To: design. From: engineering manager. Subject: field-trial rover

A planetary research institute needs a six-wheeled exploration rover for trials on Earth, to test instruments and driving software on volcanic sand and rock. We build one a year. The institute's crew has a van, hand tools and no workshop on site.

**Payload.** 35 kg of instruments at each end, on the institute's standard pattern of M6 threads at 43 mm square pitch.

**Size and mass.** 250 kg without payload. It travels in a trailer bay 2.2 m long, 1.6 m wide and 1.85 m high, wheels straight.

**Ground.** With full payload it must:
- climb a 20° slope, and stand there without power
- drive at 0.1 m/s on the level
- climb rocks 150 mm high
- keep all six wheels down when any one stands 250 mm above the rest
- turn on the spot without ploughing up the test site
- clear 350 mm under the body

**Lookout.** A stereo pair at least 200 mm apart and 1.35 m above the ground, with a zoom camera. They must turn through 300° and look 50° up and down. A scanning lidar goes with them.

**Energy.** Five hours at an average of 450 W. The crew changes batteries in the field with hand tools, and no battery may weigh over 15 kg. It recharges from sunlight, at least 150 W in full sun, and from the institute's 48 V mains supply.

**Environment.** Blown dust, sand and rain.

**Safety.** A stop on the machine and one by radio. Either must remove drive power and hold the rover on the slope, while the computers keep recording.

We have our own machining, sheet-metal, welding, printing, composites and electronics shops, and the usual outside foundries, moulders, extruders, platers, gear cutters and catalogue suppliers.

**Design reasoning**

The memo allows 250 kg plus 70 kg of payload. My weight estimate already stands at 284 kg empty, so I size everything for 354 kg, or 3,470 N. On a 20° slope gravity takes 1,190 N. Rolling resistance, at 0.15 of the load, takes another 490 N. Over six wheels of 200 mm radius that is 56 N·m each on average.

Rocks ask for more. The mass centre will lie about midway between the side pivots and the rear axle, so I give each rear wheel a quarter of the weight, 88.5 kg or 868 N. To lift that over a 150 mm edge the lever is √(200² − 50²) = 194 mm, which makes 168 N·m for a few seconds.

**Keeping six wheels on the ground**

A rocker-bogie would do it, but it needs a differential between the two sides, across a body that I want full of equipment. I use three plain bogies. A beam on each side carries the front and middle wheels, 400 mm either way from its pivot. A beam across the back carries the rear pair. The body stands on three pivots and needs no differential. The price is sideways stability, because the body can tip over the line from a side pivot to the rear one until the rear beam meets its stop.

One wheel 250 mm up turns a side beam by asin(250/800) = 18°, and body pitch adds about 3°. The stops are at 30°. The rear beam turns 11° of its 20°.

For turning, skid steering would drag the tyres sideways and plough the sand. I steer the four corners instead; 52° at the front and 51° at the rear let the rover turn about a point between its middle wheels.

A steering drum beside the tyre would put its axis at least 80 + 48 = 128 mm from the tyre's middle. Turning a braked wheel then takes 0.7 × 868 × 0.128 = 78 N·m. With the axis through the tyre's middle, and a contact patch of about 50 mm mean radius, it takes 30 N·m. So a one-sided leg curves over the tyre, about 17 mm clear of it at the closest. It is milled from 6061 with a solid core 34 mm thick between two cable pockets. I estimate 74 MPa in it at peak drive torque, still to be tested.

**One drive for ten joints**

For the slope alone, a direct-drive motor would need 80 times the torque of a 60 mm frameless motor, which gives 0.7 N·m. I put a 160:1 strain wave gear on that motor: 0.7 × 160 × 0.65 = 73 N·m. The gear's own rating limits this to 67 N·m, with a peak of 176 N·m for 3 s. At 32°/s the rover does 0.11 m/s. A spring brake of 0.5 N·m holds 80 N·m at the output; the slope needs 1,190 × 0.2 / 6 = 40 N·m.

The same cartridge steers the corners, and there its bearing works hardest. A wheel stalled at peak pushes 880 N at the ground, 486 mm below the 50 × 80 × 13 crossed roller bearing. That is 427 N·m, equivalent to about 14.4 kN against a static rating of 20.9 kN, a factor of 1.45. Handbooks ask for about 1.5, and 2 under shocks, so that falls short. The 96 mm drum has no room for a larger bearing, so the drum must grow.

In the wheel the gear and motor lie inside the rim, with brake and driver board in the leg, and a bell-shaped hub runs back over the housing with 1 mm of gap. The rim is split, with screws of its own, so a wheel comes off inflated.

Pan and tilt use a smaller cartridge, 100:1 and 11 N·m. A 6 kg head, even 100 mm off its axis, asks 6 N·m.

**Beams and pivots**

The side beams are 88 × 100 × 3 box tube. The rear beam is 92 × 104 × 5, the same inside, so the same plugs and pivot blocks fit both. Steering housings and middle posts plug into their ends. Screws alone would creep in their clearance holes, so a hardened hollow dowel surrounds each M6 screw, in a hole reamed through tube and plug together. At peak each takes 2.3 kN: 2,300 / (8 × 2.7) = 106 MPa on the tube wall.

A milled block enters each beam from below and holds two taper roller bearings on a 30 mm pin of 42CrMo4. The rear pin is the hard case. With both wheels stalled, 2 × 880 N at 476 mm gives 838 N·m, and the weight adds 71 N·m. On a 30 mm section that is 343 MPa, against a yield of about 650 for the heat-treated steel. That leaves out the sharp corner at the pin's shoulder, which needs a radius and a fatigue sum. The pin's six M6 screws see up to 11 kN each, against about 14 kN of preload. A torque wrench's scatter of a fifth can leave 11.2, so they must be larger.

The window through which the block enters sets the rear beam's wall. At 3 mm its corners would reach an estimated 238 MPa at a rear wheel's peak, and the alloy yields at about 240. At 5 mm they see 238 × 3 / 5 = 143 MPa, for about 2 kg more.

**A body that opens at its sides**

A folded sheet shell would be lighter, but both walls must open for packs and electronics. I bolt a frame from sawn 6061 bar between two 20 mm bulkheads, and stand two gasketed sheet cases on its floor bars. At one rover a year nothing earns a tool. Plates are cut by laser, bars sawn, round parts turned, and only legs, steering housings, blocks and similar parts milled from solid. Folded sheet is 5052, which bends well. Mast and panel frame are welded.

Two packs of 25.9 V and 50 Ah hold 2,590 Wh, or 5.8 h at 450 W. Lifting them out through the top would mean taking off the solar panel first. They slide out to the left instead, so that side has no rear diagonal. The left top rail carries its half of the tail alone, at an estimated 50 MPa.

The panel is 1.37 × 0.91 m with a 200 W laminate. It stands behind the mast and comes off whole, with screws from below.

**Leads and the stop**

Each wheel's lead runs in a 22 mm conduit into its leg; at the corners the conduit follows the beam and arches over the drum, with slack for steering. Steering leads go inside the beams. The head's trunk leaves the mast tube and hangs in a loop. Seals that grip the drive leads are slit, so a drive can be changed without cutting its plugs off.

The button, the radio receiver and the motion controller's watchdog each reach one safety relay. It opens the motor contactor and the rail that feeds the brake coils. The brakes then set even if the motors generate downhill, and the computers stay on their own rail.

**Assembly and service**

Floor frame and front bulkhead come first, then the two cases, the top frame with deck, and the rear bulkhead with its bogie. Sides and end plates follow, then side bogies, wheels, mast, head and panel. Conduits and packs go in last. Drives are built from the output inward, with the driver board last, so a board changes without disturbing the brake. To change packs the crew takes out 14 cover screws and two strap screws.

**Where it stands against the memo**

- Payload, 35 kg at each end on M6 at 43 mm: pattern met but for four holes at the front, lost to the name plate's screws, and two at the rear under the stop button; strength to be load-tested. The name plates cover the middle of each grid and come off for wide instruments.
- Mass, 250 kg: missed. The estimate is 284 kg, 14% over. The solid bars and bulkheads are where I would cut first. They weigh only about 32 kg in all, so legs, payload plates and cases must get lighter too, and their stresses be worked out again. The model that follows has none of these savings yet.
- Trailer bay: met. 2,002 long with the stop button, about 1,450 wide over the rear conduits, and 1,645 high with the head at its worst tilt.
- 350 mm under the body: met, about 387 at the conduits. The earthing strap drags on purpose. The legs, close beside the tyres, clear only about 144 mm, so a 150 mm rock can strike them; their feet must end higher.
- 20° slope: missed nose up on sand; in reverse to be tested. The average is 56 of 67 N·m, but nose up the weight moves onto the rear wheels, which on sand then need more than their rating, at least (1,190 + 490) / 4 × 0.2 = 84 N·m each; backing up loads the wheels more evenly, so until the drives get a higher steady rating, steep sand must be climbed in reverse, with someone standing well clear and watching the ground close behind, which the panel hides from the cameras; a rear camera must be added. Standing there: the brakes hold 80 N·m each against an average of 40; grip on loose sand to be tested.
- Speed: met, 0.11 m/s.
- 150 mm rocks: to be tested; 168 of 176 N·m is thin. The weight must come off first: at the memo's 320 kg it is 168 × 320 / 354 = 152 N·m.
- One wheel 250 mm up: met, 21° of 30° and 11° of 20°.
- Turning on the spot: met, 52° of 90°. Steering and pan have no mechanical stop, so their cables depend on encoders and controller; both joints must get one.
- Cameras: spacing, height and tilt met. 254 mm apart, 1.51 m up when level and 1.38 m at full downward tilt, 60° each way. The pan joint allows 350°; whether the trunk's loop follows to both ends is to be tested. The lidar pans with the cameras but does not tilt.
- Five hours at 450 W: met with new packs, 5.8 h. A long climb draws more and shortens it.
- Packs: met, 13 kg each, hand tools only.
- Charging: sunlight not shown, as the 200 W laminate lies flat and loses about 15% when hot, leaving 170 W under an overhead sun and 150 W at 62°, before the controller's loss, so it must grow or tilt; mains met, 48 V inlet.
- Dust and rain: to be tested.
- Stops: met in the circuit, to be proved on the slope. They cut the payloads' supply too; the institute must say whether its instruments can lose it.

One more weak spot remains. Sideways stability must be measured on a tilt table. The motion controller halts the rover, by its inertial unit, at two thirds of the tipping angle found there, before it leans far enough to fall on someone.

We won't hand the rover over until the steering bearings and the rear pin with its screws are made strong enough, and the rear beam and the halt on leaning are proven. The weight and the slope hold it up too, unless the institute agrees to work with a heavier rover that backs up steep sand.

design.py (build123d, millimetres) builds the pieces and their assembly, and ends with product, the parts list, where each made piece names the folder of its shop programs. Its other words: bodies: what moves as one, the first standing still; joins: how the copies of a body hold; joints: a tree, each at 0 in the pose drawn; stops: copies that meet at the end of a range; couples: gears, screws, belts and cables; rolls: how it runs on the floor; cables: drawn only; order: each copy with the way it comes from, and how far; show: about six seconds of the product at work; along: threaded on before the wire is fixed; carries: the load of its use; yearly: how many are made in a year; spec: the ratings, loads, sizes and flows of such a product; drives: what moves each axis; tools: tool points with their payload; tolerances: datums, sizes and fits that matter, by piece. Part 1 of 6:

FILE: design.py
"""Mars Exploration Science Rover: six driven wheels on three bogies, four of them steered, and a pan-tilt mast."""
import math
from types import SimpleNamespace

from build123d import *

# The rover drives toward -y; its left side is +x; the side bogies pivot at y = 0.

UP, DOWN, LEFT, RIGHT, AFT, FORE = (0, 0, 1), (0, 0, -1), (1, 0, 0), (-1, 0, 0), (0, 1, 0), (0, -1, 0)
SIDES = (1, -1)
PITCH = {2: 0.4, 3: 0.5, 4: 0.7, 5: 0.8, 6: 1.0, 8: 1.25}  # metric coarse threads
CLEAR = {2: 2.4, 3: 3.4, 4: 4.5, 5: 5.5, 6: 6.6, 8: 9.0}  # ISO 273 clearance holes
LEAD_IN, PLAY, PRESS, SLIP = 0.5, 0.04, 0.02, 0.02  # chamfer of bores and spigots; clearance of a pilot, off the shaft; interference or play of a bearing's seat

# ---- running gear
HALF_TRACK, BOGIE_ARM, REAR_Y, AXLE_Z, PIVOT_Z = 630, 400, 1180, 200, 476
SIDE_SWING, REAR_SWING, STEER_RANGE, PAN_RANGE, TILT_RANGE = 30, 20, 90, 175, 60
TYRE_D, TYRE_W, TYRE_BORE, KNOB_H, KNOBS = 400, 160, 174, 6, 24  # the beads are stretched onto the rim
RIM_SEAT, RIM_D, RIM_W, RIM_T, RIM_PCD, RIM_SCREWS = 178, 200, 124, 3, 128, 8  # bead seat of a 7 inch rim; as many rim screws as wheel screws
VALVE_D, VALVE_Z, VALVE_ANGLE = 9, 22, 15
HUB_D, HUB_FLANGE, HUB_FLANGE_T, HUB_DISC, HUB_CAP_D, HUB_CAP_H = 106, 144, 10, 6, 58, 11
HUB_FACE = 46  # the drive's output face, outboard of the wheel's middle

# ---- legs: origin on the axle in the wheel's middle, +x outboard
LEG_W, LEG_PLATE, LEG_TOP, LEG_NOSE, LEG_R, LEG_T, LEG_LEAN = 88, 3, 269, 44, 119, 43, 12
LEG_ARC = (-24, LEG_TOP - LEG_R)
LEG_PAD, LEG_FOOT, LEG_WALL = -66, 52, 6
LEG_CORE, LEG_WEB, LEG_WELL = 34, 6, (40, 60)  # the solid core between the cable pockets takes the torsion; at the foot a short well leads the plugs into the bore
LEG_BORE, LEG_BORE_DEPTH, LEG_DRAIN_X = 66, 36, -84  # room for brake and driver board, and its drain
LEG_SCREWS = [(x, LEG_TOP - z) for x in (35, -35) for z in (10, 31)] + [(-108, 20), (-84, 20), (-97, -30), (-76, -30)]
LEG_PORTS, PORT_D, LEG_SLOT, ELBOW, ELBOW_NUT, FERRULE = [(-110, 195), (-110, 84)], 20, (22, 12), (30, 62), (24, 4), (27, 14)  # the ports take M20 x 1.5 fittings
ELBOW_AIMS = {"front": 48, "middle": 89, "rear": 14}  # a rear conduit stays under its beam until it is past the drum
LEG_CLIP_LEAN, LEG_CLIP_LIFT = 30, 4  # the clip that keeps it there
LEG_GROOVES, GROOVE = [LEG_TOP - 9 - 8 * k for k in range(4)], (60, 4, 3)
FOOT_SCREWS = [(a * 32, b * 43.5) for a in SIDES for b in SIDES]
PILOT = 2  # how far an output flange enters the piece that it drives

# ---- drive cartridges: origin in the output face, +z toward the motor
FLANGE_L, COVER_Z, COVER_T, DISC_T, SEAL_W, STACK, END_TURN, BRAKE_SHAFT = 12, 3, 8, 4, 7, 14, 4.5, 8
COVER_GAP, SLEEVE_WALL, SLEEVE_GRIP = 0.2, 1.5, 0.05  # the seal cover stands clear of the housing, so it bears on the outer ring alone
BALL, BALL_FLOAT, WAVE_T = (12, 21, 5), 1, 0.2  # 6801 ball bearing; room and strip of the wave washer behind the floating one
BOARD_D, BOARD_T, BOARD_PCD, BOARD_HOLE, BOARD_PLUG, READER_PLUG, SPACER_T, MAGNET = 58, 1.6, 40, (0, -25), (11, 20), (-23, 5), 5, (6, 2.5)
MAGNET_SEAT, ROTOR_RECESS, PIN_RECESS = MAGNET[0] + 0.05, 1.5, 0.5
BRIDGE_PITCH, PHASE_Y, BRAKE_PADS = 8.6, -14.3, [(15.5, -16.2), (15.5, -20.2)]
PHASE_PADS = [(k * BRIDGE_PITCH - 2.9, PHASE_Y) for k in (-1, 0, 1)]
PLATE_T, CAN_FLANGE, LID_T, BOARD_ROOM = 5, 4, 4, 64
HUB_SPACER, RELIEF = (BALL[0] + 2.5, 2), 0.5  # the ring between a large wave generator and its bearing; how far a face that must not bear stands back


def cartridge(**sizes):
    """The sizes of one drive, with the heights at which its parts stack."""
    g = SimpleNamespace(**sizes)
    g.race_top = FLANGE_L + g.race_w
    g.disc_z = g.race_top - g.disc_spigot
    g.cup_z = g.race_top + DISC_T
    g.reader_z = g.race_top + 3
    g.ring_z = g.cup_z + g.gear_l - g.ring_w - g.hub_up
    g.plate_z = g.ring_z + g.ring_w
    g.hub_z = g.plate_z + g.hub_up
    g.can_z = g.plate_z + PLATE_T
    g.ball_z = g.hub_z + HUB_SPACER[1]
    g.rotor_z = g.ball_z + BALL[2] + 2
    g.stack_z = g.rotor_z + 2
    g.roof_z = g.stack_z + STACK + END_TURN + 1.5
    g.top_z = g.roof_z + BALL[2] + BALL_FLOAT + 2
    g.tail_z = g.top_z + g.brake_l
    g.board_z = g.tail_z + SPACER_T
    g.cup_t = 0.012 * g.teeth_d
    g.boss_t = 7 * g.cup_t
    g.ledge = round(g.teeth_d + 2.5)
    g.side_leads = g.can / 2 < -BOARD_HOLE[1]  # the brake covers a small can's end, so the phase leads leave through its wall
    return g


# strain wave cup sets 25 and 17, crossed roller bearings 50 x 80 x 13 and 30 x 55 x 10, frameless motors 60 and 40
LARGE = cartridge(prefix="", od=96, flange=60, seal=72, bore=50, race=80, race_w=13, cover_pcd=88, cover_n=8, out_m=5, out_pcd=40, out_n=8, out_depth=11, disc_spigot=3,
                  ring_d=85, ring_w=10, ring_pcd=75, ring_n=12, m=4, teeth_d=63.5, boss=40, pilot=20, cup_pcd=30, cup_n=8, cup_m=6, gear_l=37, hub=25.1, hub_up=5.2,
                  shaft=11, key=4, key_h=1.8, stator=60, gap_d=43, rotor_bore=33, can=66, brake_l=28, ratio=160, cup_screw=25, ring_screw=25, brake_screw=30)
SMALL = cartridge(prefix="Small ", od=72, flange=38, seal=50, bore=30, race=55, race_w=10, cover_pcd=63.5, cover_n=6, out_m=4, out_pcd=28, out_n=6, out_depth=7.5, disc_spigot=2,
                  ring_d=60, ring_w=6.5, ring_pcd=54, ring_n=6, m=3, teeth_d=43.18, boss=27.2, pilot=11, cup_pcd=19, cup_n=6, cup_m=5, gear_l=32.5, hub=18.8, hub_up=4.6,
                  shaft=8, key=2, key_h=1, stator=40, gap_d=27, rotor_bore=17, can=48, brake_l=14, ratio=100, cup_screw=20, ring_screw=20, brake_screw=16)
WHEEL_END, WHEEL_FLANGE = HUB_FACE - LEG_PAD - LID_T, 122
SMALL_END, SMALL_FLANGE, SMALL_PCD, SMALL_SEAMS = 101, 92, 82, (34, 64)
ENCODER_WALL, ENCODER_T, READER_D, READER_GAP, READER_HEAD = 2.5, 3, 4, 0.5, (9, 6)
READER_PORT_D, READER_PORT_Z, SEAL_SQUEEZE = 8, 84, 1  # a small drive's reader has its lead outside the gear and motor; its plug passes this port, which a slit seal shuts
BRAKE_D, BRAKE_FLANGE, BRAKE_DISC, BRAKE_HUB, BRAKE_HUB_L = 46, 3, 4, 13, 8
BRAKE_PILOT, BRAKE_SINK, BRAKE_THREAD = 22, 3.5, 4.5  # the brake's centring bore, the depth of its screws' heads, and of the threads in its back

# ---- steering drums: origin in the output face
STEER_Z = AXLE_Z + LEG_TOP - PILOT
DRUM_TOP, BOWL_D, BOWL_FLARE, BOWL_TOP, BOWL_SPIGOT, BOWL_WALL, CAP_RIM, CAP_TOP, CAP_NOSE = 81, 136, 98, 129, 90, 3, 1, 175, 28
BAND_D, BAND_Z, BAND_T = 135.2, 121, 1  # a rubber band lies over the cap's seam and screws
CAP_SPIGOT, CAP_WALL, CAP_GROOVE_Z, BOWL_LEAD_Z, LEAD_WAY = 14, 9, 118, 98, 15  # a drive's plugs pass every hole on its lead's way
CABLE_SEAL, LEAD_X, READER_X = (LEAD_WAY + 1.4, 15), 1.6, -3.4  # the slit cable seal, and where its two leads lie

# ---- bogie beams: origin on the pivot, +y along the beam
BEAM_W, BEAM_H, BEAM_T, BEAM_R, BEAM_Z = 88, 100, 3, 2, 2
REAR_MORE = 2  # the rear beam's walls are thicker by this, all of it outward, so the same plugs and pivot block fit
PLUG_PLAY, PLUG_R = 0.2, 3  # each plug is milled to suit the measured end of its tube; its round corners clear the tube's
PLUG_W, PLUG_H, PLUG_START, PLUG_L = BEAM_W - 2 * BEAM_T - PLUG_PLAY, BEAM_H - 2 * BEAM_T - PLUG_PLAY, 70, 60
PLUG_SCREWS = [(y, BEAM_Z + z) for y in (18, 46) for z in (17, 66)]  # from the tube's end
PLUG_DOWEL, DOWEL_SUNK, PLUG_THREAD, PLUG_ROOM = (8, 6.3, 7), 0.3, 18.5, 34  # outside, bore and length; the width of the plugs' pockets
POST_L, POST_BEVEL, POST_SCREW_Y = 88, (66, 36), 30
CHEEK_L, BLOCK_TOP, BOSS_D, CHEEK_T, CHEEK_LOW, CHEEK_TOP, CHEEK_SPIGOT = 150, 60, 84, 12, -12, 48, 66
BLOCK_W, BLOCK_L, BLOCK_BEVEL, BLOCK_LEAD_IN = BEAM_W - 2 * BEAM_T - PLAY, 144, 4, 1  # each block is milled to suit its tube; its bevelled corners pass the window's round ones
BEAM_WINDOW, BLOCK_WINDOW = (BEAM_W - 2 * BEAM_T, BLOCK_L + 1, 4.5), (44, 37)  # the beam's window ends between the cheeks, so they hold its bottom wall sideways
CHEEK_PILOT, CAGE_ROOM, NUT_WAY = 3, 4, 60  # how far a cheek's spigot enters the block; room for the bearing's cage, and for the nut's socket
CHEEK_SCREWS = [(a * 64, z) for a in SIDES for z in (17, 38)]
TAPER = (30, 55, 17, 13)  # taper roller bearing 32006: bore, outside, width, cup width
CUP_SEAT = TAPER[1] - 3 * PRESS
PIN_FLANGE, PIN_FLANGE_T, PIN_PCD, PIN_ROOT, PIN_END, PIN_PILOT, STOP_T = 76, 12, 58, -70, 54, 16, 10
DOG_Y, DOG_TOP, DOG_L, STOP_TOP = (46, 72), 9, 22, 56  # the side bogies stop on two dogs
STOP_BLOCK_X, STOP_BLOCK_Y, STOP_BLOCK_T, STOP_BLOCK_SCREWS = 150, 1138, 12, (-20, 20)  # the rear beam stops on two blocks over its front wall
PIVOT_CAP_H, PIVOT_CAP_PCD = 20, 70
SENSOR_PORT_D, SENSOR_PORT_Z, SENSOR_SEAL_L = 9, 6.5, 10  # the angle sensor's small plug passes this port, which a slit seal shuts
NUT = (44, 10.7)  # self-locking slotted nut GUK 6, M30 x 1.5
CLIP_REACH, CLIP_STATIONS, REAR_CLIPS, CLIP_LEAN, CONDUIT = 22, (-240, -90), ((370, 18), (490, 62)), 20, 22
RIVET_HOLE, RIVET_HEAD, RIVET_L = 7, 1, 12  # blind rivet nut M5
CLINCH = {3: (4.2, 1.4, 6.35, 1.5), 4: (5.4, 2.2, 7.9, 2), 6: (8.75, 2.2, 11.1, 4.1)}  # self-clinching nuts: hole, shank length, body, body height
CROSS_W, CROSS_H, CROSS_T, CROSS_R, CROSS_Z = 60, 90, 4, 3, 416
FITTING_HEAD, FITTING_PLUG, FITTING_T = 35, 70, 6
FITTING_X = HALF_TRACK + PIN_ROOT - STOP_T - FITTING_HEAD  # where the cross beam ends
FITTING_SCREWS = [(x, z - PIVOT_Z) for x in (-56, -16) for z in (430, 488)]
EYE, EYE_AT, LEVEL, LEVEL_AT = (36, 20, 20), FITTING_SCREWS[0], (30, 9), (415, -10)  # ring, its hole and the shank of a lashing eye
RATING_PLATE, RATING_X = (68, 48, 0.5), 371  # on the front of the cross beam
LUG_SCREWS, LUG_T, STRUT, STRUT_T, STRUT_FRONT, STRUT_REAR, EARTH_L = [(-36, -12), (-36, 12)], 10, 22, 3, (FITTING_X - 36, 64), (300, 596), 196

# ---- chassis
BODY_W, BODY_Z, BODY_TOP, PLATE_TOP, NOSE_Y, TAIL_Y, PAYLOAD_T, BULKHEAD_T = 540, 398, 799, 784, -60, 1290, 10, 20
SKIN, SKIN_BEND = 3, 4
DECK_PLAY = 0.5  # between each of the deck's flanges and the frame
FRAME_X, DECK_Z = BODY_W / 2 - SKIN, BODY_TOP + SKIN
FRAME_FRONT, FRAME_REAR = NOSE_Y + PAYLOAD_T + BULKHEAD_T, TAIL_Y - PAYLOAD_T - BULKHEAD_T
RAIL_W, TOP_RAIL_H, LOW_RAIL_H, LOW_RAIL_END, BAR_T = 20, 50, 30, 996, 20
RAIL_X, TOP_LINE, LOW_LINE, FLOOR_Z = FRAME_X - RAIL_W / 2, 766, CROSS_Z + LOW_RAIL_H / 2, CROSS_Z + LOW_RAIL_H
GRID, GRID_Z = 43, 423
GRID_HOLES = [((k - 5.5) * GRID, GRID_Z + j * GRID) for k in range(12) for j in range(7)]
PLATE_SCREWS = [(s * x, z) for s in SIDES for x, z in ((236, TOP_LINE), (107, TOP_LINE), (236, 659), (236, 530), (255, 486), (255, 436), (86, 436))]
# place and flange; the charging inlet has a shell of its own and pin contacts, so the charger's plug fits no outlet
SOCKETS, SOCKET_Z = {"Socket": (65, 34), "Small socket": (150, 22), "Charge inlet": (65, 28)}, 728
FRONT_NAME, REAR_NAME = (230, 456, 688), (150, 444, 660)  # width, lower and upper edge
RAIL_END_SCREWS = [(s * RAIL_X, z) for s in SIDES for z in (762, 786)]
CROSS_SCREWS = [(s * x, z) for s in SIDES for x, z in ((200, 434), (200, 488), (130, 434))]
MAST_Y, SUPPORT_YS, FLOOR_YS = 47, (710, 1150), (165, 545, 655, 965)
BEARER_W, MAST_BEARER_W, FLOOR_BAR_W, STRUT_BAR_W, KEEL_W, KEEL_SCREW_X = 50, 150, 30, 40, 60, 15
BEARER_ENDS, MAST_BEARER_ENDS, FLOOR_BAR_ENDS, STRUT_BAR_SCREWS = (-16, 16), (-35, 0, 55), (-7.5, 7.5), (-12, 12)
MAST_BEARER_Y = FRAME_FRONT + MAST_BEARER_W / 2
POST_Y, POST_W, BRACE_W, BRACE_T = STRUT_REAR[1], 32, 28, 12
FRONT_BRACE, REAR_BRACE = ((545, TOP_LINE), (80, 474)), ((1125, TOP_LINE), (632, LOW_LINE))  # only the right side has a rear diagonal: the left is the batteries' door
RAIL_HOLES = (390, 630, 800, 940, 1040)  # for ties and small fittings
GUSSET_TOP, GUSSET_NOSE, GUSSET_LOW = (15, 70, 125), (540, 630, 720), (72, 94)
DECK_SCREWS = [(s * RAIL_X, y) for s in SIDES for y in (200, 440, 760, 1100, 1225)]
CASE_W, CASE_TOP, CASE_T, CASE_FLANGE, CASE_SILL, BATTEN = 524, 730, 2, 26, 16, 12
CASES, COVER_PITCH = {"Front": (128, 578), "Rear": (622, 996)}, {"Front": 110, "Rear": 72}  # at these pitches no cover screw lies behind a diagonal
CASE_SCREW_ZS, FLOOR_SCREW_X, TRAY_T, UNIT_FLANGE = (475, 585, 695), 122, 5, 4
GASKET_T, GASKET_GAP, SILL_SCREW_Z = 1, 0.8, 11  # the gaskets are squeezed by a fifth
HATCH, HATCH_RIM, OPENING_RIM = (487, 543, 106, 106), 9, 15  # y, z, length, height; all the fuses stand in its opening
ACCESS_PLATES = {"Front": (198, 550, 76, 106), "Rear": (822, 540, 176, 144)}  # in the right side covers
CASE_PORTS, CASE_PORT_Z, CASE_PORT_D, INSERT_SQUEEZE = [70 * k for k in range(-3, 4)], 680, 30, 1.8
# slit sealing inserts of the case ports: x, z and diameter of each cable
INSERTS = {"Conduit insert": [(0, 0, CONDUIT)], "One lead insert": [(0, 0, 6)], "Two lead insert": [(-5, 0, 6), (5, 0, 6)], "Three lead insert": [(0, 0, 6), (-6, 7, 6), (6, 7, 4)],
           "Five lead insert": [(5, 5, 6), (-5, 5, 6), (7.5, -4, 4), (0, -6.5, 4), (-7.5, -4, 4)], "Battery insert": [(-5.5, 0, 8), (5.5, 0, 8)],
           "Mast insert": [(-3, -4.5, 13), (8.5, -3, 5), (-7, 7, 4), (0, 8.5, 4), (7, 6, 4)]}
# which of them each end wall has, from its middle outward
WALL_INSERTS = {("Front", -1): ("Mast", "Conduit", "Conduit", "Five lead"), ("Front", 1): ("Five lead", "Two lead", "Three lead", "Battery"),
                ("Rear", -1): ("Five lead", "Two lead", "One lead", "Battery"), ("Rear", 1): ("Five lead", "Conduit", "One lead")}
BATTERY, GRIP, TERMINAL_H = (225, 270, 200), (120, 44, 30), 8
TERMINALS = {"plus": (85, 90), "minus": (85, 30), "charge": (85, -40)}  # keyed push-lock plugs, at the end that faces the left cover
GUIDE, GUIDE_LIFT, GUIDE_BITE, GUIDE_PLAY = (40, 10), 30, 8, 0.3  # two bars in the packs' grooves hold them down and lengthwise
STRAP, STRAP_SCREW_Y, PAD, PAD_GAP, PAD_Y = (310, 20, 8), 147, (20, 5), 4, 100  # a bar across each end of the guides presses the packs together through rubber pads
RUNNER, RUNNER_Y, RUNNER_SCREW_X = (20, 15), 120, 200  # the packs slide out on them, over the left sill
ISOLATOR, ISOLATOR_STUD = (44, 30), (11, 8, 12)
ESTOP = (-170, 706)
DECK_PORTS, DECK_PORT_D, MAST_PORT_D = [(-200, 600), (200, 600), (150, 75)], 22, 26  # under the mast, trunk and pan lead pass side by side
MODULE_XS, MODULE, MODULE_SCREW_X, MODULE_LIFT = (-182, 0, 182), (84, 50, 28), 33, 10
MODULE_LID_SCREWS = [(s * MODULE_SCREW_X, 28, MODULE[2]) for s in SIDES]
# the power board stands on a bracket along the right side cover, its fuses outward, in the hatch, and its plugs inward; its middle is given as y, z
POWER_BOARD, POWER_T, POWER_AT, POWER_LIFT = (270, 200), 2.4, (425, 560), 9
BRACKET_T, BRACKET_X, BRACKET_FOOT, BRACKET_SCREW_X, FUSE_WINDOW = 4, -240, -195, -205, (98, 66)  # its sheet, its inner face, its foot's edge and screws, and the window round the fuses
POWER_HOLES = [(a * (POWER_BOARD[0] / 2 - 5) / 3, b * (POWER_BOARD[1] / 2 - 5)) for a in (-3, -1, 1, 3) for b in SIDES]
POWER_HOLES += [(-90, -52), (-100, 3), (-25, -22), (5, -32), (120, -17)]  # beside terminals and fuses
# bought boxes: middle (x, y), then size (x, y, z)
CASE_UNITS = {"Computer": ((135, 280), (200, 150, 90)), "Motion controller": ((-30, 385), (110, 60, 50)), "Inertial unit": ((-35, 250), (90, 90, 85)), "Converter": ((-165, 218), (140, 40, 60)),
              "Charge controller": ((160, 470), (110, 70, 60)), "Contactor": ((-55, 500), (50, 60, 65)), "Safety relay": ((35, 490), (80, 60, 50))}
DECK_UNITS = {"Router": ((-78, 280), (150, 210, 46)), "Network switch": ((0, 515), (184, 130, 75)), "Radio": ((60, 930), (300, 300, 150)), "Video server": ((-190, 930), (150, 260, 135))}
# their sockets, one for each cable, named for its other end
JACKS = {"Computer": ("supply", "hub", "motion", "deck"), "Motion controller": ("supply", "can", "inertial", "safety", "computer"), "Inertial unit": ("supply", "motion"),
         "Converter": ("supply", "right belly", "left belly", "rear payload", "right payload", "left payload", "range 0", "range 1", "range 2", "head", "lidar", "computer"),
         "Charge controller": ("solar", "inlet", "right pack", "left pack"), "Contactor": ("battery", "coil", "motors"), "Safety relay": ("board", "motion", "button", "radio"),
         "Router": ("console", "aerial", "switch"), "Network switch": ("computer", "router", "radio"), "Radio": ("video", "switch", "antenna", "stop", "supply"), "Video server": ("service", "radio")}
ROUTER_LID, LATCH, LATCH_AT = (16, 24), (40, 70, 3), (-52, 50)  # height and bevel of the router's lid; the plate on the video server's front
WHIP_AT, BELLY_X = (240, 30), 70

# ---- solar panel
PANEL_W, PANEL_Y, PANEL_Z, PANEL_BAR, LAMINATE_T, BACKING_T, RIB_W, RIB_T = 1370, (472, 1382), 988, (20, 40, 3), 3, 1.5, 40, 10
JUNCTION, JUNCTION_AT = (110, 90, 26), (-380, 90)
PANEL_L, PANEL_MID = PANEL_Y[1] - PANEL_Y[0], sum(PANEL_Y) / 2
SUPPORT_X, SUPPORT_REACH, SUPPORT_W, SUPPORT_T, SUPPORT_DROP = 195, 265, 50, 20, 66
SUPPORT_H = PANEL_Z - BACKING_T - DECK_Z
SUPPORT_FEET, SUPPORT_HEADS, SUPPORT_BAR = [(12, s * 14) for s in SIDES], [(-22, 0), (SUPPORT_REACH - 43, 0)], 12
BACKING_SCREWS = [(s * (PANEL_W - PANEL_BAR[0]) / 2, y) for s in SIDES for y in (-380, 0, 380)] + [(x, s * (PANEL_L - PANEL_BAR[0]) / 2) for s in SIDES for x in (-560, -190, 190, 560)]

# ---- mast and head: the head's origin is where pan and tilt axes cross
MAST_D, MAST_WALL, MAST_FOOT, MAST_FOOT_PCD, MAST_FLANGE, MAST_PCD, MAST_T, MAST_JOINT = 70, 4, 164, 140, 180, 162, 8, 1110
GUSSET_ANGLES, GUSSET_H, GUSSET_T = (30, 150, 210, 330), 68, 6
TILT_Z, PAN_FACE, PAN_POSE, MAST_PORT_Z = 1422, 1280, -2, 1072
MAST_STRAP, MAST_STRAP_Z = (2, 15), 968
HEAD_LEAD = 5  # the pan and tilt drives' leads, eight cores of 0.25 mm2; with two network leads, none over 5, it packs in 10.8, inside the trunk's sheath
TRUNK, TRUNK_PORT_D, TRUNK_CLIP_X, TRUNK_CLIP_REACH = 13, 20, -68, 16
SOCKET_H = PAN_FACE - SMALL_END - MAST_JOINT - MAST_T
NECK_D, YOKE_Z, YOKE_T, YOKE_W, YOKE_BASE, YOKE_X, YOKE_PAD, YOKE_CHEEK = 46, -112, 19, 80, 72, 148, (-66, -44), 12
YOKE_SCREWS = [(s * 24, sum(YOKE_PAD) / 2) for s in SIDES]
YOKE_WINDOW, YOKE_WINDOW_X, YOKE_HOLES = (40, 48, 9), 102, (-60, 0, 60)
ARC_R, ARC_W, STOP_PIN = 30, 11, (6, 20)  # the cheeks' arc windows; the idler's stops a pin 5 degrees past each end of the tilt's range
DOWEL, CHEEK_DOWELS, CRADLE_DOWEL_Y = (4, 12), [(s * 11, sum(YOKE_PAD) / 2) for s in SIDES], 20  # they line up the two tilt bearings
TILT_FACE, TILT_CAP = -YOKE_X - PILOT, (46, 16)
CRADLE_T, CRADLE_XS, CRADLE_W, CRADLE_SCREW_Y = 8, (TILT_FACE + SMALL_END, 96), 96, 34
BOARD_COVER, BOARD_COVER_PCD, BOARD_LEAD_D, BOARD_LEAD_Z, BUSH_OFFSET = (84, 20), 74, 13, 11, 2.5  # the lead lies off the bush's middle, over the board's parts
IDLER, STUB_D, STUB_PCD, STUB_PILOT = (15, 32, 9), 45, 30, 18  # 6002 ball bearing
STUB_DISC, STUB_WINDOW_START = (80, 10), 24
HEAD_W, HEAD_Y, HEAD_Z, HEAD_CORNER, HEAD_T, HEAD_BASE = 332, (-97, 63), (56, 153), 13, 2, 8
LENS_X, LENS_Z, BEZEL_D, BEZEL_SPIGOT, WINDOW_D, SEAM_X, SEAM_W = 127, 89, 54, 38, 44, 52, 16
BEZEL_T, BEZEL_PCD = 4, 47.6
HEAD_SCREW_Z = HEAD_Z[0] + HEAD_BASE / 2
HEAD_FRONT_SCREWS = [s * SEAM_X + k for s in SIDES for k in (-4, 4)]
HEAD_SIDE_SCREWS = (-60, 40)
STEREO, CAMERA_BAR_T, STEREO_Y = (40, 60, 40), 5, -20
STEREO_SCREWS = [(s * LENS_X, STEREO_Y + k) for s in SIDES for k in (-15, 15)]
HEAD_SWITCH, HEAD_SWITCH_X, HEAD_SWITCH_SCREW = (100, 26, 21), 25, 45
ZOOM, ZOOM_AT, ZOOM_LENS, ZOOM_JACK = (68, 130, 104), (15, -7), (-7, -59), (25, 24)
ZOOM_SCREWS = [(ZOOM_AT[0] + a * 22, ZOOM_AT[1] + b * 48) for a in SIDES for b in SIDES]
SUN, SUN_AT = (104, 60, 50), (-66, 162)
SUN_SCREWS = [(SUN_AT[0] + s * 36, 143) for s in SIDES]
LIDAR, LIDAR_AT, LIDAR_HEAD, LIDAR_ARM_Z, LIDAR_ARM_T = (105, 102, 100), (88, 102), (92, 50), -140, 8
LIDAR_SCREWS = [(LIDAR_AT[0] + a * 35, LIDAR_AT[1] + b * 30) for a in SIDES for b in SIDES]
LIDAR_POSTS = [(52, s * 24) for s in SIDES]


# ---------------------------------------------------------------- features
HOLES = []  # hole table of what has been built, from which the shop's programs drill


def sin(a):
    return math.sin(math.radians(a))


def cos(a):
    return math.cos(math.radians(a))


def ring_of(pcd, n, z, start=0):
    return [(pcd / 2 * cos(start + 360 * k / n), pcd / 2 * sin(start + 360 * k / n), z) for k in range(n)]


def at_z(points, z):
    return [(x, y, z) for x, y in points]


def at_y(points, y):
    return [(x, y, z) for x, z in points]


def at_x(points, x):
    return [(x, y, z) for y, z in points]


def less(points, origin):
    return [tuple(a - b for a, b in zip(p, origin)) for p in points]


def across(y):
    """The upright plane at y, with x and z as its axes; it extrudes toward -y."""
    return Plane.XZ.offset(-y)


def outline(points, plane=Plane.XY):
    """A closed outline; a third number rounds that corner."""
    with BuildSketch(plane) as sketch:
        with BuildLine():
            Polyline(*[p[:2] for p in points], close=True)
        make_face()
        for p in points:
            if len(p) > 2:
                fillet(sketch.vertices().sort_by_distance((*p[:2], 0))[0], p[2])
    return sketch.sketch


def half_section(points):
    """The section of a turned piece from (diameter, z); a third number chamfers that corner."""
    corners, cut = [Vector(p[0] / 2, p[1]) for p in points], []
    for k, (p, here) in enumerate(zip(points, corners)):
        ends = (corners[k - 1], corners[(k + 1) % len(corners)])
        cut += [here + (end - here).normalized() * p[2] for end in ends] if len(p) > 2 else [here]
    return outline([(v.X, v.Y) for v in cut], Plane.XZ)


def rounds(points, d, plane=Plane.XY):
    with BuildSketch(plane) as sketch:
        with Locations(*points):
            Circle(d / 2)
    return sketch.sketch


def pads(points, w, h, r=0, plane=Plane.XY):
    with BuildSketch(plane) as sketch:
        with Locations(*points):
            if not r:
                Rectangle(w, h)
            elif 2 * r >= min(w, h):
                SlotOverall(max(w, h), min(w, h), rotation=0 if w > h else 90)
            else:
                RectangleRounded(w, h, r)
    return sketch.sketch


def sink(points, way, steps, **hole):
    """Takes a round form, given as (diameter, depth) steps, out of the part at each point."""
    edge = [(0, 0), *[(d / 2, z) for d, z in steps]]
    form = Solid.revolve(Face(Wire.make_polygon([(r, 0, z) for r, z in edge])), 360, Axis.Z)
    add([form.moved(Plane(p, z_dir=way).location) for p in points], mode=Mode.SUBTRACT)
    HOLES.extend(dict(at=tuple(p), way=tuple(way), **hole) for p in points)


def drill(points, way, d, depth, countersink=0, counterbore=None, blind=False):
    mouth = [(d, 0)]
    if countersink:
        mouth = [(countersink, 0), (d, (countersink - d) / 2)]
    if counterbore:
        mouth = [(counterbore[0], 0), counterbore, (d, counterbore[1])]
    sink(points, way, [*mouth, (d, depth), (0, depth + 0.3 * d * blind)], d=d, depth=depth, countersink=countersink, counterbore=counterbore, blind=blind)


def clear(points, way, m, depth, flush=False, counterbore=None):
    """Clearance holes for screws of size m; flush: countersunk for ISO 10642."""
    drill(points, way, CLEAR[m], depth, round(2.24 * m + 0.05, 2) * flush, counterbore)


def tap(points, way, m, depth, through=False):
    core, floor = round(m - PITCH[m] + 0.01, 1), depth + 2.5 * PITCH[m]
    tip = [(0, depth)] if through else [(core, depth), (core, floor), (0, floor + 0.3 * core)]
    sink(points, way, [(m, 0), (m, depth), *tip], d=core, depth=depth if through else floor, tap=m, thread=depth, blind=not through)


def recess(points, way, d, depth):
    """Flat-bottomed holes."""
    sink(points, way, [(d, 0), (d, depth), (0, depth)], d=d, depth=depth, flat=True, blind=True)


def ream(points, way, d, depth, through=False):
    """Holes for dowels, H7."""
    core, floor = round(d - 0.2, 1), depth + 0.5
    tip = [(0, depth)] if through else [(core, depth), (core, floor), (0, floor + 0.3 * core)]
    sink(points, way, [(d, 0), (d, depth), *tip], d=core, depth=depth if through else floor, ream=d, blind=not through)


def arc_slot(start, end, plane=Plane.XY):
    with BuildSketch(plane) as sketch:
        with BuildLine() as way:
            CenterArc((0, 0), ARC_R, start, end - start)
        SlotArc(way.wire(), ARC_W)
    return sketch.sketch


def hexagon(flats, plane=Plane.XY):
    with BuildSketch(plane) as sketch:
        RegularPolygon(flats / 2, 6, major_radius=False)
    return sketch.sketch


def bent_strip(corners, t, r, plane):
    """The section of sheet, t thick, bent along its middle line with inside radius r."""
    middle = [Vector(*p) for p in corners]
    ways = [(b - a).normalized() for a, b in zip(middle, middle[1:])]
    skins = []
    for side in SIDES:
        skin = []
        for k, p in enumerate(middle):
            a, b = ways[max(k - 1, 0)], ways[min(k, len(ways) - 1)]
            q = p + Vector(-a.Y - b.Y, a.X + b.X) * (side * t / 2 / (1 + a.dot(b)))
            turn = a.cross(b).Z * side
            skin.append((q.X, q.Y, r if turn > 0 else r + t) if abs(turn) > 1e-6 else (q.X, q.Y))
        skins.append(skin)
    return outline(skins[0] + skins[1][::-1], plane)


ORIGIN = [(0, 0)]


# ---------------------------------------------------------------- drive cartridge: made pieces
def output_holes(g, z):
    return ring_of(g.out_pcd, g.out_n, z, 180 / g.out_n)


def cup_holes(g, z):
    return ring_of(g.cup_pcd, g.cup_n, z)


def ring_holes(g, z):
    return ring_of(g.ring_pcd, g.ring_n, z)


def cover_holes(g, z):
    return ring_of(g.cover_pcd, g.cover_n, z, 180 / g.cover_n)


def board_holes(z):
    return ring_of(BOARD_PCD, 3, z, 90)


def brake_holes(z):
    return ring_of(BOARD_PCD, 3, z, 30)


def housing_bore(g):
    """Seat of the circular spline, room for the cup and seat of the output bearing, from the motor's side."""
    relief, mouth = g.race - 8, COVER_Z + COVER_T
    return [(g.ring_d, g.ring_z), (g.ledge, g.ring_z), (g.ledge, g.race_top + 1), (relief, g.race_top + 1), (relief, g.race_top), (g.race, g.race_top), (g.race, mouth, LEAD_IN)]


def housing_threads(g):
    tap(ring_holes(g, g.ring_z), DOWN, g.m, 2.25 * g.m)
    tap(cover_holes(g, COVER_Z + COVER_T), UP, 3, 8.5)


def make_output_flange(g=LARGE):
    top = g.disc_z - 0.03  # faced to suit the bearing: the clamp disc grips the inner ring, then seats here
    seat = g.flange - 2 * SLEEVE_WALL + SLEEVE_GRIP
    with BuildPart() as flange:
        revolve(half_section([(0, 0), (g.flange - PLAY, 0, LEAD_IN), (g.flange - PLAY, COVER_Z), (seat, COVER_Z), (seat, FLANGE_L, 0.3), (g.bore, FLANGE_L), (g.bore, top, LEAD_IN), (0, top)]), Axis.Z)
        tap(output_holes(g, 0), UP, g.out_m, g.out_depth)
        tap(cup_holes(g, top), DOWN, g.cup_m, 2 * g.cup_m - 0.5)
    return flange.part


def sleeve_track(g):
    """The face that the seal runs on, and its 20 degree lead-in."""
    d, top = g.flange - PLAY, FLANGE_L - 0.2
    return [(d, COVER_Z), (d, top - 1.4), (d - 1, top)]


def make_seal_sleeve(g=LARGE):
    bore, track = g.flange - 2 * SLEEVE_WALL, sleeve_track(g)
    with BuildPart() as sleeve:  # hardened to 52 HRC and plunge-ground
        revolve(half_section([(bore, COVER_Z), *track, (bore, track[-1][1])]), Axis.Z)
    return sleeve.part


def make_seal_cover(g=LARGE):
    face, lip = COVER_Z + COVER_T - COVER_GAP, FLANGE_L - SEAL_W - 1
    with BuildPart() as cover:
        revolve(half_section([(g.flange + 2, COVER_Z), (g.od, COVER_Z, LEAD_IN), (g.od, face), (g.race - PLAY, face), (g.race - PLAY, FLANGE_L, 0.3), (g.seal, FLANGE_L, LEAD_IN), (g.seal, lip), (g.flange + 2, lip)]), Axis.Z)
        clear(cover_holes(g, COVER_Z), UP, 3, face - COVER_Z, counterbore=(6, 3.3))
    return cover.part


def make_clamp_disc(g=LARGE):
    d, spigot, pilot, face = g.bore + 8, g.bore - PLAY, g.pilot - PLAY, g.boss
    with BuildPart() as disc:
        revolve(half_section([(0, g.disc_z), (spigot, g.disc_z, LEAD_IN), (spigot, g.race_top), (d, g.race_top), (d, g.cup_z - 0.5), (face, g.cup_z - 0.5), (face, g.cup_z), (pilot, g.cup_z),
                              (pilot, g.cup_z + 3, LEAD_IN), (0, g.cup_z + 3)]), Axis.Z)
        clear(cup_holes(g, g.cup_z), DOWN, g.cup_m, g.cup_z - g.disc_z)
    return disc.part


def make_cup_washer(g=LARGE):
    with BuildPart() as washer:
        extrude(rounds(ORIGIN, g.boss), 2)
        extrude(rounds(ORIGIN, g.pilot), 2, mode=Mode.SUBTRACT)
        clear(cup_holes(g, 2), DOWN, g.cup_m, 2)
    return washer.part


def make_bearing_plate(g=LARGE):
    d, spigot, room, top = g.ring_d - PLAY, g.stator + 0.01, round(g.hub + 3), g.ball_z + BALL[2]
    with BuildPart() as plate:
        revolve(half_section([(g.ledge, g.plate_z), (d, g.plate_z, LEAD_IN), (d, g.can_z), (spigot, g.can_z), (spigot, g.can_z + 2, LEAD_IN), (room + 6, g.can_z + 2), (room + 6, g.ball_z + 2.5), (BALL[1] + 4, g.ball_z + 2.5),
                              (BALL[1] + 4, top), (BALL[1] + SLIP, top, LEAD_IN), (BALL[1] + SLIP, g.ball_z), (BALL[1] - 2.5, g.ball_z), (BALL[1] - 2.5, g.hub_z + 1), (room, g.hub_z + 1), (room, g.plate_z + 1), (g.ledge, g.plate_z + 1)]), Axis.Z)
        clear(ring_holes(g, g.can_z), DOWN, g.m, PLATE_T)
    return plate.part


def make_motor_can(g=LARGE):
    d, seat, turns, shoulder, ball_top = g.ring_d - 0.2, g.stator + 0.05, g.stator - 2.4, g.stack_z + STACK, g.roof_z + BALL[2] + BALL_FLOAT
    with BuildPart() as can:
        revolve(half_section([(seat, g.can_z, LEAD_IN), (d, g.can_z), (d, g.can_z + CAN_FLANGE), (g.can, g.can_z + CAN_FLANGE), (g.can, g.top_z, LEAD_IN), (BRAKE_PILOT - PLAY, g.top_z),
                              (BRAKE_PILOT - PLAY, g.top_z + PILOT, LEAD_IN), (BALL[1] - 4, g.top_z + PILOT), (BALL[1] - 4, ball_top), (BALL[1] + SLIP, ball_top), (BALL[1] + SLIP, g.roof_z, LEAD_IN), (turns, g.roof_z), (turns, shoulder), (seat, shoulder)]), Axis.Z)
        clear(ring_holes(g, g.can_z + CAN_FLANGE), DOWN, g.m, CAN_FLANGE)
        tap(brake_holes(g.top_z), DOWN, 3, 6.5)
        if g.side_leads:  # the phase leads
            drill([(0, -g.can / 2, shoulder + END_TURN / 2)], AFT, 4, (g.can - turns) / 2 + 0.5)
        else:
            drill([(*BOARD_HOLE, g.top_z)], DOWN, 4, g.top_z - g.roof_z)
    return can.part


def keyways(g):
    """Middle, length, width, shaft diameter and depth of each key's seat."""
    return [(g.plate_z - 1, 10 if g.key > 2 else 8, g.key, g.shaft, 0.625 * g.key), (g.top_z + BRAKE_FLANGE + BRAKE_HUB_L / 2, 8, 2, BRAKE_SHAFT, 1.25)]


def make_rotor_shaft(g=LARGE):
    hub, nose, seat, neck, collar = g.rotor_bore - 0.03, g.shaft - 0.02, BALL[0] + PRESS / 2, BALL[0] + 2.5, g.rotor_bore + 3
    low, high, tail, end = g.ball_z + BALL[2], g.rotor_z + STACK + 4, BRAKE_SHAFT - 0.02, g.tail_z + ROTOR_RECESS
    step = g.hub_z + RELIEF * (g is LARGE)  # a small wave generator bears on this step, a large one on its spacer ring
    with BuildPart() as shaft:
        revolve(half_section([(0, g.ring_z + 0.2), (nose, g.ring_z + 0.2, LEAD_IN), (nose, step), (seat, step, 0.3), (seat, low), (neck, low), (neck, g.rotor_z - 1), (collar, g.rotor_z - 1), (collar, g.rotor_z), (hub, g.rotor_z),
                              (hub, high, LEAD_IN), (neck, high), (neck, g.roof_z), (seat, g.roof_z), (seat, g.roof_z + BALL[2], LEAD_IN), (tail, g.roof_z + BALL[2]), (tail, end, 0.3), (0, end)]), Axis.Z)
        for z, length, width, d, depth in keyways(g):
            extrude(pads([(0, z)], width, length, width / 2, across(d / 2)), depth, mode=Mode.SUBTRACT)
        tap([(0, 0, g.ring_z + 0.2)], UP, 3, 6)
        recess([(0, 0, end)], DOWN, MAGNET_SEAT, ROTOR_RECESS)  # it centres the magnet
    return shaft.part


def make_hub_spacer():
    (d, t), bore = HUB_SPACER, BALL[0] + 0.05
    with BuildPart() as ring:  # the end screw clamps hub, ring and the bearing's inner ring against the shaft's shoulder
        revolve(half_section([(bore, 0), (d, 0), (d, t), (bore, t)]), Axis.Z)
    return ring.part


def make_driver_board():
    with BuildPart() as board:
        extrude(rounds(ORIGIN, BOARD_D), BOARD_T)
        drill(board_holes(BOARD_T), DOWN, 3.2, BOARD_T)
        drill([(*BOARD_HOLE, BOARD_T)], DOWN, 4, BOARD_T)  # the motor's and the brake's leads come up here
        drill(at_z(PHASE_PADS + BRAKE_PADS, BOARD_T), DOWN, 1.6, BOARD_T)
    return board.part


def flanged_housing(g, end, flange, thick, seams=(), pilot=0):
    mouth, wide, bore = COVER_Z + COVER_T, g.can_z + 2, g.ring_d + 1
    grooves = [p for z in seams for p in ((g.od, z), (g.od - 0.8, z), (g.od - 0.8, z + 1.1), (g.od, z + 1.1))]
    spigot = [(pilot - PLAY, end), (pilot - PLAY, end + PILOT, LEAD_IN), (bore, end + PILOT)] if pilot else [(bore, end, 1)]
    return half_section([(g.od, mouth, LEAD_IN), *grooves, (g.od, end - thick), (flange, end - thick, LEAD_IN), (flange, end, LEAD_IN), *spigot, (bore, wide + 1), (g.ring_d, wide), *housing_bore(g)])


def make_wheel_housing():
    with BuildPart() as housing:
        revolve(flanged_housing(LARGE, WHEEL_END, WHEEL_FLANGE, 8), Axis.Z)
        housing_threads(LARGE)
        clear(at_z(FOOT_SCREWS, WHEEL_END), DOWN, 6, 8)
    return housing.part


def make_small_housing():
    g = SMALL
    with BuildPart() as housing:
        revolve(flanged_housing(g, SMALL_END, SMALL_FLANGE, 6, SMALL_SEAMS, BOARD_ROOM), Axis.Z)
        housing_threads(g)
        clear(ring_of(SMALL_PCD, 4, SMALL_END, 45), DOWN, 4, 6)
        drill([(g.od / 2, 0, g.reader_z)], RIGHT, READER_D + 0.1, (g.od - g.ledge) / 2 + 0.5, counterbore=(READER_HEAD[0] + 0.2, READER_HEAD[1]))  # its floor sets the reader's gap
        drill([(g.od / 2, 0, READER_PORT_Z)], RIGHT, READER_PORT_D, (g.od - g.ring_d) / 2)
    return housing.part


def make_housing_lid():
    inner, outer, bore = LARGE.ring_d + 1 - PLAY, LEG_BORE - PLAY, BOARD_D + 2
    end = LARGE.top_z + RELIEF - WHEEL_END  # the spigot stands clear of the motor can, so the lid seats on the housing's flange alone
    with BuildPart() as lid:
        revolve(half_section([(bore, end), (inner, end, LEAD_IN), (inner, 0), (WHEEL_FLANGE, 0), (WHEEL_FLANGE, LID_T, LEAD_IN), (outer, LID_T), (outer, LID_T + 4, LEAD_IN), (bore, LID_T + 4)]), Axis.Z)
        clear(at_z(FOOT_SCREWS, LID_T), DOWN, 6, LID_T)
    return lid.part


# ---------------------------------------------------------------- drive cartridge: bought parts
def make_circular_spline(g=LARGE):
    with BuildPart() as ring:
        revolve(half_section([(g.teeth_d + 0.1, 0), (g.ring_d, 0, 0.7), (g.ring_d, g.ring_w, 0.7), (g.teeth_d + 0.1, g.ring_w)]), Axis.Z)
        drill(ring_of(g.ring_pcd, 12, g.ring_w), DOWN, g.m + 0.5, g.ring_w)
    return ring.part


def make_flexspline(g=LARGE):
    d, t, low = 0.993 * g.teeth_d, g.cup_t, g.cup_z - g.ring_z
    with BuildPart() as cup:  # its teeth stand on z = 0
        revolve(half_section([(g.pilot, low), (g.boss, low), (g.boss, low + t / 2), (d - t, low + t / 2, 3.5 * t), (d - t, -t), (d, 0), (d, g.ring_w), (d - 3 * t, g.ring_w), (d - 3 * t, low + 1.5 * t, 3 * t),
                              (g.boss, low + 1.5 * t), (g.boss, low + g.boss_t), (g.pilot, low + g.boss_t)]), Axis.Z)
        drill(cup_holes(g, low + g.boss_t), DOWN, CLEAR[g.cup_m], g.boss_t)
    return cup.part


def make_wave_generator(g=LARGE):
    d, balls, top, hub = g.teeth_d - 3, 0.82 * g.teeth_d, g.ring_w - 0.3, g.ring_w + g.hub_up
    with BuildPart() as plug:
        revolve(half_section([(g.shaft, 0), (d, 0), (d, top), (balls + 3, top), (balls + 3, top - 2), (balls - 3, top - 2), (balls - 3, top), (g.hub, top), (g.hub, hub), (g.shaft, hub)]), Axis.Z)
        extrude(pads([(0, (g.shaft / 2 + g.key_h) / 2)], g.key, g.shaft / 2 + g.key_h), hub, mode=Mode.SUBTRACT)
    return plug.part


def roller_race(g, side):
    p, h, c = (g.bore + g.race) / 2 - 0.7, 0.27 * g.race_w, g.race_w / 2
    return [(p + side * 0.5, 0), (p + side * 0.5, c - h), (p + 2 * h + side * 0.1, c), (p + side * 0.5, c + h), (p + side * 0.5, g.race_w)]


def make_roller_outer_ring(g=LARGE):
    with BuildPart() as ring:
        revolve(half_section([*roller_race(g, 1), (g.race, g.race_w, 0.6), (g.race, 0, 0.6)]), Axis.Z)
    return ring.part

def make_roller_inner_ring(g=LARGE):
    with BuildPart() as ring:  # the crossed rollers are drawn as one ridge
        revolve(half_section([*roller_race(g, -1), (g.bore, g.race_w, 0.6), (g.bore, 0, 0.6)]), Axis.Z)
    return ring.part


def make_lip_seal(g=LARGE):
    d, od, w = g.flange - 0.4, g.seal + 0.3, SEAL_W  # the lip and the dust lip press on the sleeve, the rubber case in its seat
    with BuildPart() as seal:
        revolve(half_section([(od, 0, 0.5), (od, w, 0.5), (g.seal - 3, w), (g.seal - 3, 2), (d + 4, 2), (d + 4, w - 0.4), (d + 3, w - 0.4), (d, w - 1.8), (d, w - 2.2), (d + 3, 2), (d + 0.2, 0.5), (d + 0.2, 0)]), Axis.Z)
    return seal.part


def ball_ring(size, outer):
    d, od, w = size
    mid = d + round(0.32 * (od - d), 1)
    with BuildPart() as ring:
        revolve(half_section([(mid + 0.2, 0), (od, 0, 0.3), (od, w, 0.3), (mid + 0.2, w)] if outer else [(d, 0), (mid, 0), (mid, w), (d, w)]), Axis.Z)
    return ring.part


def make_ball_outer_ring():
    return ball_ring(BALL, True)


def make_ball_inner_ring():
    return ball_ring(BALL, False)


def make_wave_washer():
    def wave(d):
        return Edge.make_spline([Vector(x, y, (BALL_FLOAT - WAVE_T) * (1 + cos(45 * k)) / 2) for k, (x, y, _) in enumerate(ring_of(d, 24, 0))], periodic=True)

    with BuildPart() as washer:  # three waves, drawn as fitted
        extrude(Face.make_surface_from_curves(wave(BALL[1] - 4), wave(BALL[1] - 0.4)), WAVE_T, dir=UP)
    return washer.part


def make_stator(g=LARGE):
    out, inside = g.stator - 3.6, g.gap_d + 2.6
    with BuildPart() as stator:
        revolve(half_section([(g.gap_d, 0), (inside, 0), (inside, -END_TURN, 1.2), (out, -END_TURN, 1.2), (out, 0), (g.stator, 0), (g.stator, STACK), (out, STACK), (out, STACK + END_TURN, 1.2),
                              (inside, STACK + END_TURN, 1.2), (inside, STACK), (g.gap_d, STACK)]), Axis.Z)
        with Locations((0, 0, STACK / 2)), PolarLocations(g.gap_d / 2, 18):
            Box(2.4, 1.2, STACK, mode=Mode.SUBTRACT)  # slot mouths
    return stator.part


def make_magnet_rotor(g=LARGE):
    d = g.gap_d - 1.2
    with BuildPart() as rotor:
        extrude(rounds(ORIGIN, d), STACK + 4)
        extrude(rounds(ORIGIN, g.rotor_bore), STACK + 4, mode=Mode.SUBTRACT)
        with Locations((0, 0, STACK / 2 + 2)), PolarLocations(d / 2, 20):
            Box(4, 0.5, STACK + 4, mode=Mode.SUBTRACT)  # between the magnets
    return rotor.part


def make_brake_body(g=LARGE):
    room, armature, length = BOARD_PCD - 6, BRAKE_FLANGE + BRAKE_DISC, g.brake_l
    with BuildPart() as brake:  # friction flange, armature and coil body
        revolve(half_section([(BRAKE_PILOT, 0, LEAD_IN), (BRAKE_D, 0), (BRAKE_D, length, 0.5), (BRAKE_HUB + 1, length), (BRAKE_HUB + 1, armature + 0.05), (room, armature + 0.05), (room, BRAKE_FLANGE - 0.05), (BRAKE_PILOT, BRAKE_FLANGE - 0.05)]), Axis.Z)
        drill(brake_holes(length), DOWN, 3.2, length, counterbore=(6.4, BRAKE_SINK))
        tap(board_holes(length), DOWN, 3, BRAKE_THREAD)
    return brake.part


def make_brake_disc():
    with BuildPart() as disc:
        revolve(half_section([(BRAKE_SHAFT, 0), (BOARD_PCD - 7, 0), (BOARD_PCD - 7, BRAKE_DISC), (BRAKE_HUB, BRAKE_DISC), (BRAKE_HUB, BRAKE_HUB_L), (BRAKE_SHAFT, BRAKE_HUB_L)]), Axis.Z)
        extrude(pads([(0, BRAKE_SHAFT / 2)], 2, 2), BRAKE_HUB_L, mode=Mode.SUBTRACT)
    return disc.part


def key(width, length):
    with BuildPart() as part:
        extrude(pads(ORIGIN, width, length, width / 2, across(0)), -width)
    return part.part


def make_key_4x10():
    return key(4, 10)


def make_key_2x8():
    return key(2, 8)


def disc(d, t, bore=0):
    with BuildPart() as part:
        extrude(rounds(ORIGIN, d), t)
        if bore:
            extrude(rounds(ORIGIN, bore), t, mode=Mode.SUBTRACT)
    return part.part


def make_encoder_magnet():
    return disc(*MAGNET)


def make_board_spacer():
    return disc(6, SPACER_T, 3.2)


def make_end_washer():
    return disc(14, 1, 3.2)


def encoder_d(g):
    return g.bore + 8 + 2 * ENCODER_WALL


def make_encoder_ring(g=LARGE):
    return disc(encoder_d(g), ENCODER_T, g.bore + 8 + PLAY)


def make_encoder_reader(stem=16):
    d, end = READER_HEAD[0], stem + READER_HEAD[1]
    with BuildPart() as reader:  # its lead leaves the back of its head
        revolve(half_section([(0, 0), (READER_D, 0, 0.3), (READER_D, stem), (d, stem), (d, end, 0.5), (0, end)]), Axis.Z)
    return reader.part


def lead_seal(hole, lead, length):
    with BuildPart() as seal:  # slit; its hole squeezes it onto the lead
        revolve(half_section([(lead, 0), (hole + SEAL_SQUEEZE, 0, 0.8), (hole + SEAL_SQUEEZE, length), (lead, length)]), Axis.Z)
    return seal.part


def make_reader_seal():
    return lead_seal(READER_PORT_D, 2, 5)


def o_ring(bore):
    with BuildPart() as ring:  # its 1.5 cord is squeezed to the groove's 1.2
        Torus((bore - 1.2) / 2, 0.75)
    return ring.part


def make_bowl_seal():
    return o_ring(BOWL_SPIGOT)


def make_cap_seal():
    return o_ring(BOWL_D - 2 * BOWL_WALL)


def make_cable_seal():
    od, length = CABLE_SEAL
    with BuildPart() as seal:  # the bowl's hole squeezes it onto both leads
        revolve(half_section([(0, 0), (od, 0, 0.8), (od, length), (0, length)]), Axis.Z)
        for x, d in ((LEAD_X, 6), (READER_X, 3)):
            extrude(rounds([(x, 0)], d), length, mode=Mode.SUBTRACT)
    return seal.part


# ---------------------------------------------------------------- the same parts for the pan and tilt drives
def make_small_lip_seal():
    return make_lip_seal(SMALL)


def make_small_roller_outer_ring():
    return make_roller_outer_ring(SMALL)


def make_small_roller_inner_ring():
    return make_roller_inner_ring(SMALL)


def make_small_seal_cover():
    return make_seal_cover(SMALL)


def make_small_output_flange():
    return make_output_flange(SMALL)


def make_small_clamp_disc():
    return make_clamp_disc(SMALL)


def make_small_flexspline():
    return make_flexspline(SMALL)


def make_small_cup_washer():
    return make_cup_washer(SMALL)


def make_small_circular_spline():
    return make_circular_spline(SMALL)


def make_small_rotor_shaft():
    return make_rotor_shaft(SMALL)


def make_small_magnet_rotor():
    return make_magnet_rotor(SMALL)


def make_small_bearing_plate():
    return make_bearing_plate(SMALL)


def make_small_motor_can():
    return make_motor_can(SMALL)


def make_small_stator():
    return make_stator(SMALL)


def make_small_wave_generator():
    return make_wave_generator(SMALL)


def make_small_seal_sleeve():
    return make_seal_sleeve(SMALL)


def make_small_brake_body():
    return make_brake_body(SMALL)


def make_small_brake_disc():
    return make_brake_disc()


def make_small_encoder_ring():
    return make_encoder_ring(SMALL)


def make_small_encoder_reader():
    return make_encoder_reader((SMALL.od - encoder_d(SMALL)) / 2 - READER_GAP - READER_HEAD[1])


# ---------------------------------------------------------------- wheels and legs
def make_tyre():
    w, bead, crown = TYRE_W / 2, RIM_W / 2 - RIM_T, TYRE_D / 2 - KNOB_H

    def carcass(inset):
        half = [(RIM_D / 2 + 2, bead - inset), (120, w - 5 - inset), (143, w - inset), (168 - inset * 0.6, w - 9 - inset * 0.8), (184 - inset * 0.9, w - 33 - inset * 0.4)]
        return [*half, (crown - inset, 0), *[(r, -z) for r, z in half[::-1]]]

    def section(inset):
        with BuildSketch(Plane.XZ) as sketch:
            with BuildLine():
                skin = carcass(inset)
                for k in (0, 2, 4, 6, 8):
                    ThreePointArc(*skin[k:k + 3])
                Polyline(skin[-1], (TYRE_BORE / 2, inset - bead), (TYRE_BORE / 2, bead - inset), skin[0])
            make_face()
        return sketch.sketch

    # rows of knobs: place across, radius of the carcass there, lean, size round and across, twist, stagger
    rows = [(0, crown, 0, 25, 10, 0, 0)] + [(s * z, r, s * lean, *size, s * twist, shift) for s in SIDES for z, r, lean, size, twist, shift in
                                            ((23, 191.7, 11, (22, 9), 0, 0.5), (44, 185, 23, (20, 10), 12, 0), (62, 175.5, 37, (18, 10), 12, 0.5))]
    with BuildPart() as tyre:
        revolve(section(0), Axis.Z)
        revolve(section(9), Axis.Z, mode=Mode.SUBTRACT)
        knobs = []
        for z, r, lean, long, wide, twist, shift in rows:
            knob = Wedge(wide + 3, 2 * KNOB_H - 0.4, long + 3, 1.5, 1.5, wide + 1.5, long + 1.5, rotation=(90, 0, 0), mode=Mode.PRIVATE)
            knobs += [Rot(0, 0, (k + shift) * 360 / KNOBS) * Pos(r, 0, z) * Rot(0, 90 - lean, 0) * Rot(0, 0, twist) * knob for k in range(KNOBS)]
        add(knobs, clean=False)
    return tyre.part


VALVE_AT, VALVE_WAY = ring_of(RIM_SEAT, 1, VALVE_Z, VALVE_ANGLE)[0], (-cos(VALVE_ANGLE), -sin(VALVE_ANGLE), 0)


def wheel_screws(z):
    return ring_of(RIM_PCD, RIM_SCREWS, z)


def rim_screws(z):
    """Between the wheel screws. They hold the halves together, and their heads lie inboard."""
    return ring_of(RIM_PCD, RIM_SCREWS, z, 180 / RIM_SCREWS)


def rim_half(outer):
    half, inside = RIM_W / 2, RIM_SEAT - 2 * RIM_T
    with BuildPart() as rim:
        revolve(half_section([(HUB_D, 0, LEAD_IN), (RIM_SEAT, 0, 8), (RIM_SEAT, half - RIM_T), (RIM_D, half - RIM_T, 0.8), (RIM_D, half, 1.2), (inside, half, 2.5), (inside, RIM_T, 6.5), (HUB_D, RIM_T)]), Axis.Z)
        clear(wheel_screws(RIM_T), DOWN, 6, RIM_T)
        drill(rim_screws(RIM_T), DOWN, CLINCH[6][0] if outer else CLEAR[6], RIM_T)
        if outer:
            drill([VALVE_AT], VALVE_WAY, VALVE_D, RIM_T + 1)
    return rim.part


def make_rim_half():
    return rim_half(False)


def make_valve_rim_half():
    return rim_half(True)


def make_tyre_valve():
    knee = 11
    with BuildPart() as valve:  # +z points to the axle, +x out of the rim
        revolve(half_section([(0, 0.2), (VALVE_D + 0.4, 0.2, 0.4), (VALVE_D + 0.4, RIM_T + 2), (6, RIM_T + 4), (6, knee), (0, knee)]), Axis.Z)
        with Locations((0, 0, knee)):
            Sphere(3.4)
        extrude(rounds([(0, knee)], 6.4, Plane.YZ), 18)
        extrude(rounds([(0, knee)], 9, Plane.YZ.offset(18)), 10)  # its cap
    return valve.part


def make_wheel_hub():
    seat, d, inside = HUB_FACE + RIM_T, HUB_D - 0.1, LARGE.od + 2
    with BuildPart() as hub:
        revolve(half_section([(0, -HUB_DISC), (d, -HUB_DISC, 5), (d, seat), (HUB_FLANGE, seat, LEAD_IN), (HUB_FLANGE, seat + HUB_FLANGE_T, LEAD_IN), (inside, seat + HUB_FLANGE_T, LEAD_IN), (inside, PILOT),
                              (LARGE.flange, PILOT, LEAD_IN), (LARGE.flange, 0), (0, 0)]), Axis.Z)
        clear(output_holes(LARGE, -HUB_DISC), UP, LARGE.out_m, HUB_DISC)
        tap([(0, 0, -HUB_DISC)], UP, 5, HUB_DISC, through=True)
        tap(wheel_screws(seat + HUB_FLANGE_T), DOWN, 6, HUB_FLANGE_T, through=True)
        drill(rim_screws(seat + HUB_FLANGE_T), DOWN, 11.5, HUB_FLANGE_T)  # room for the rim screws' heads
    return hub.part


def dished_cap(d, h, floor):
    return half_section([(d - 6, 0), (d, 0), (d, h, 2), (0, h), (0, h - floor), (d - 6, h - floor)])


def make_hub_cap():
    with BuildPart() as cap:
        revolve(dished_cap(HUB_CAP_D, HUB_CAP_H, 4.5), Axis.Z)
        clear([(0, 0, HUB_CAP_H)], DOWN, 5, 4.5, flush=True)
    return cap.part


def leg_point(r, z=None):
    """Where the leg's arc of radius r turns into its straight, or that straight's point at height z."""
    x0, z0 = LEG_ARC[0] - r * cos(LEG_LEAN), LEG_ARC[1] - r * sin(LEG_LEAN)
    return (x0, z0) if z is None else (x0 + (z0 - z) * sin(LEG_LEAN) / cos(LEG_LEAN), z)
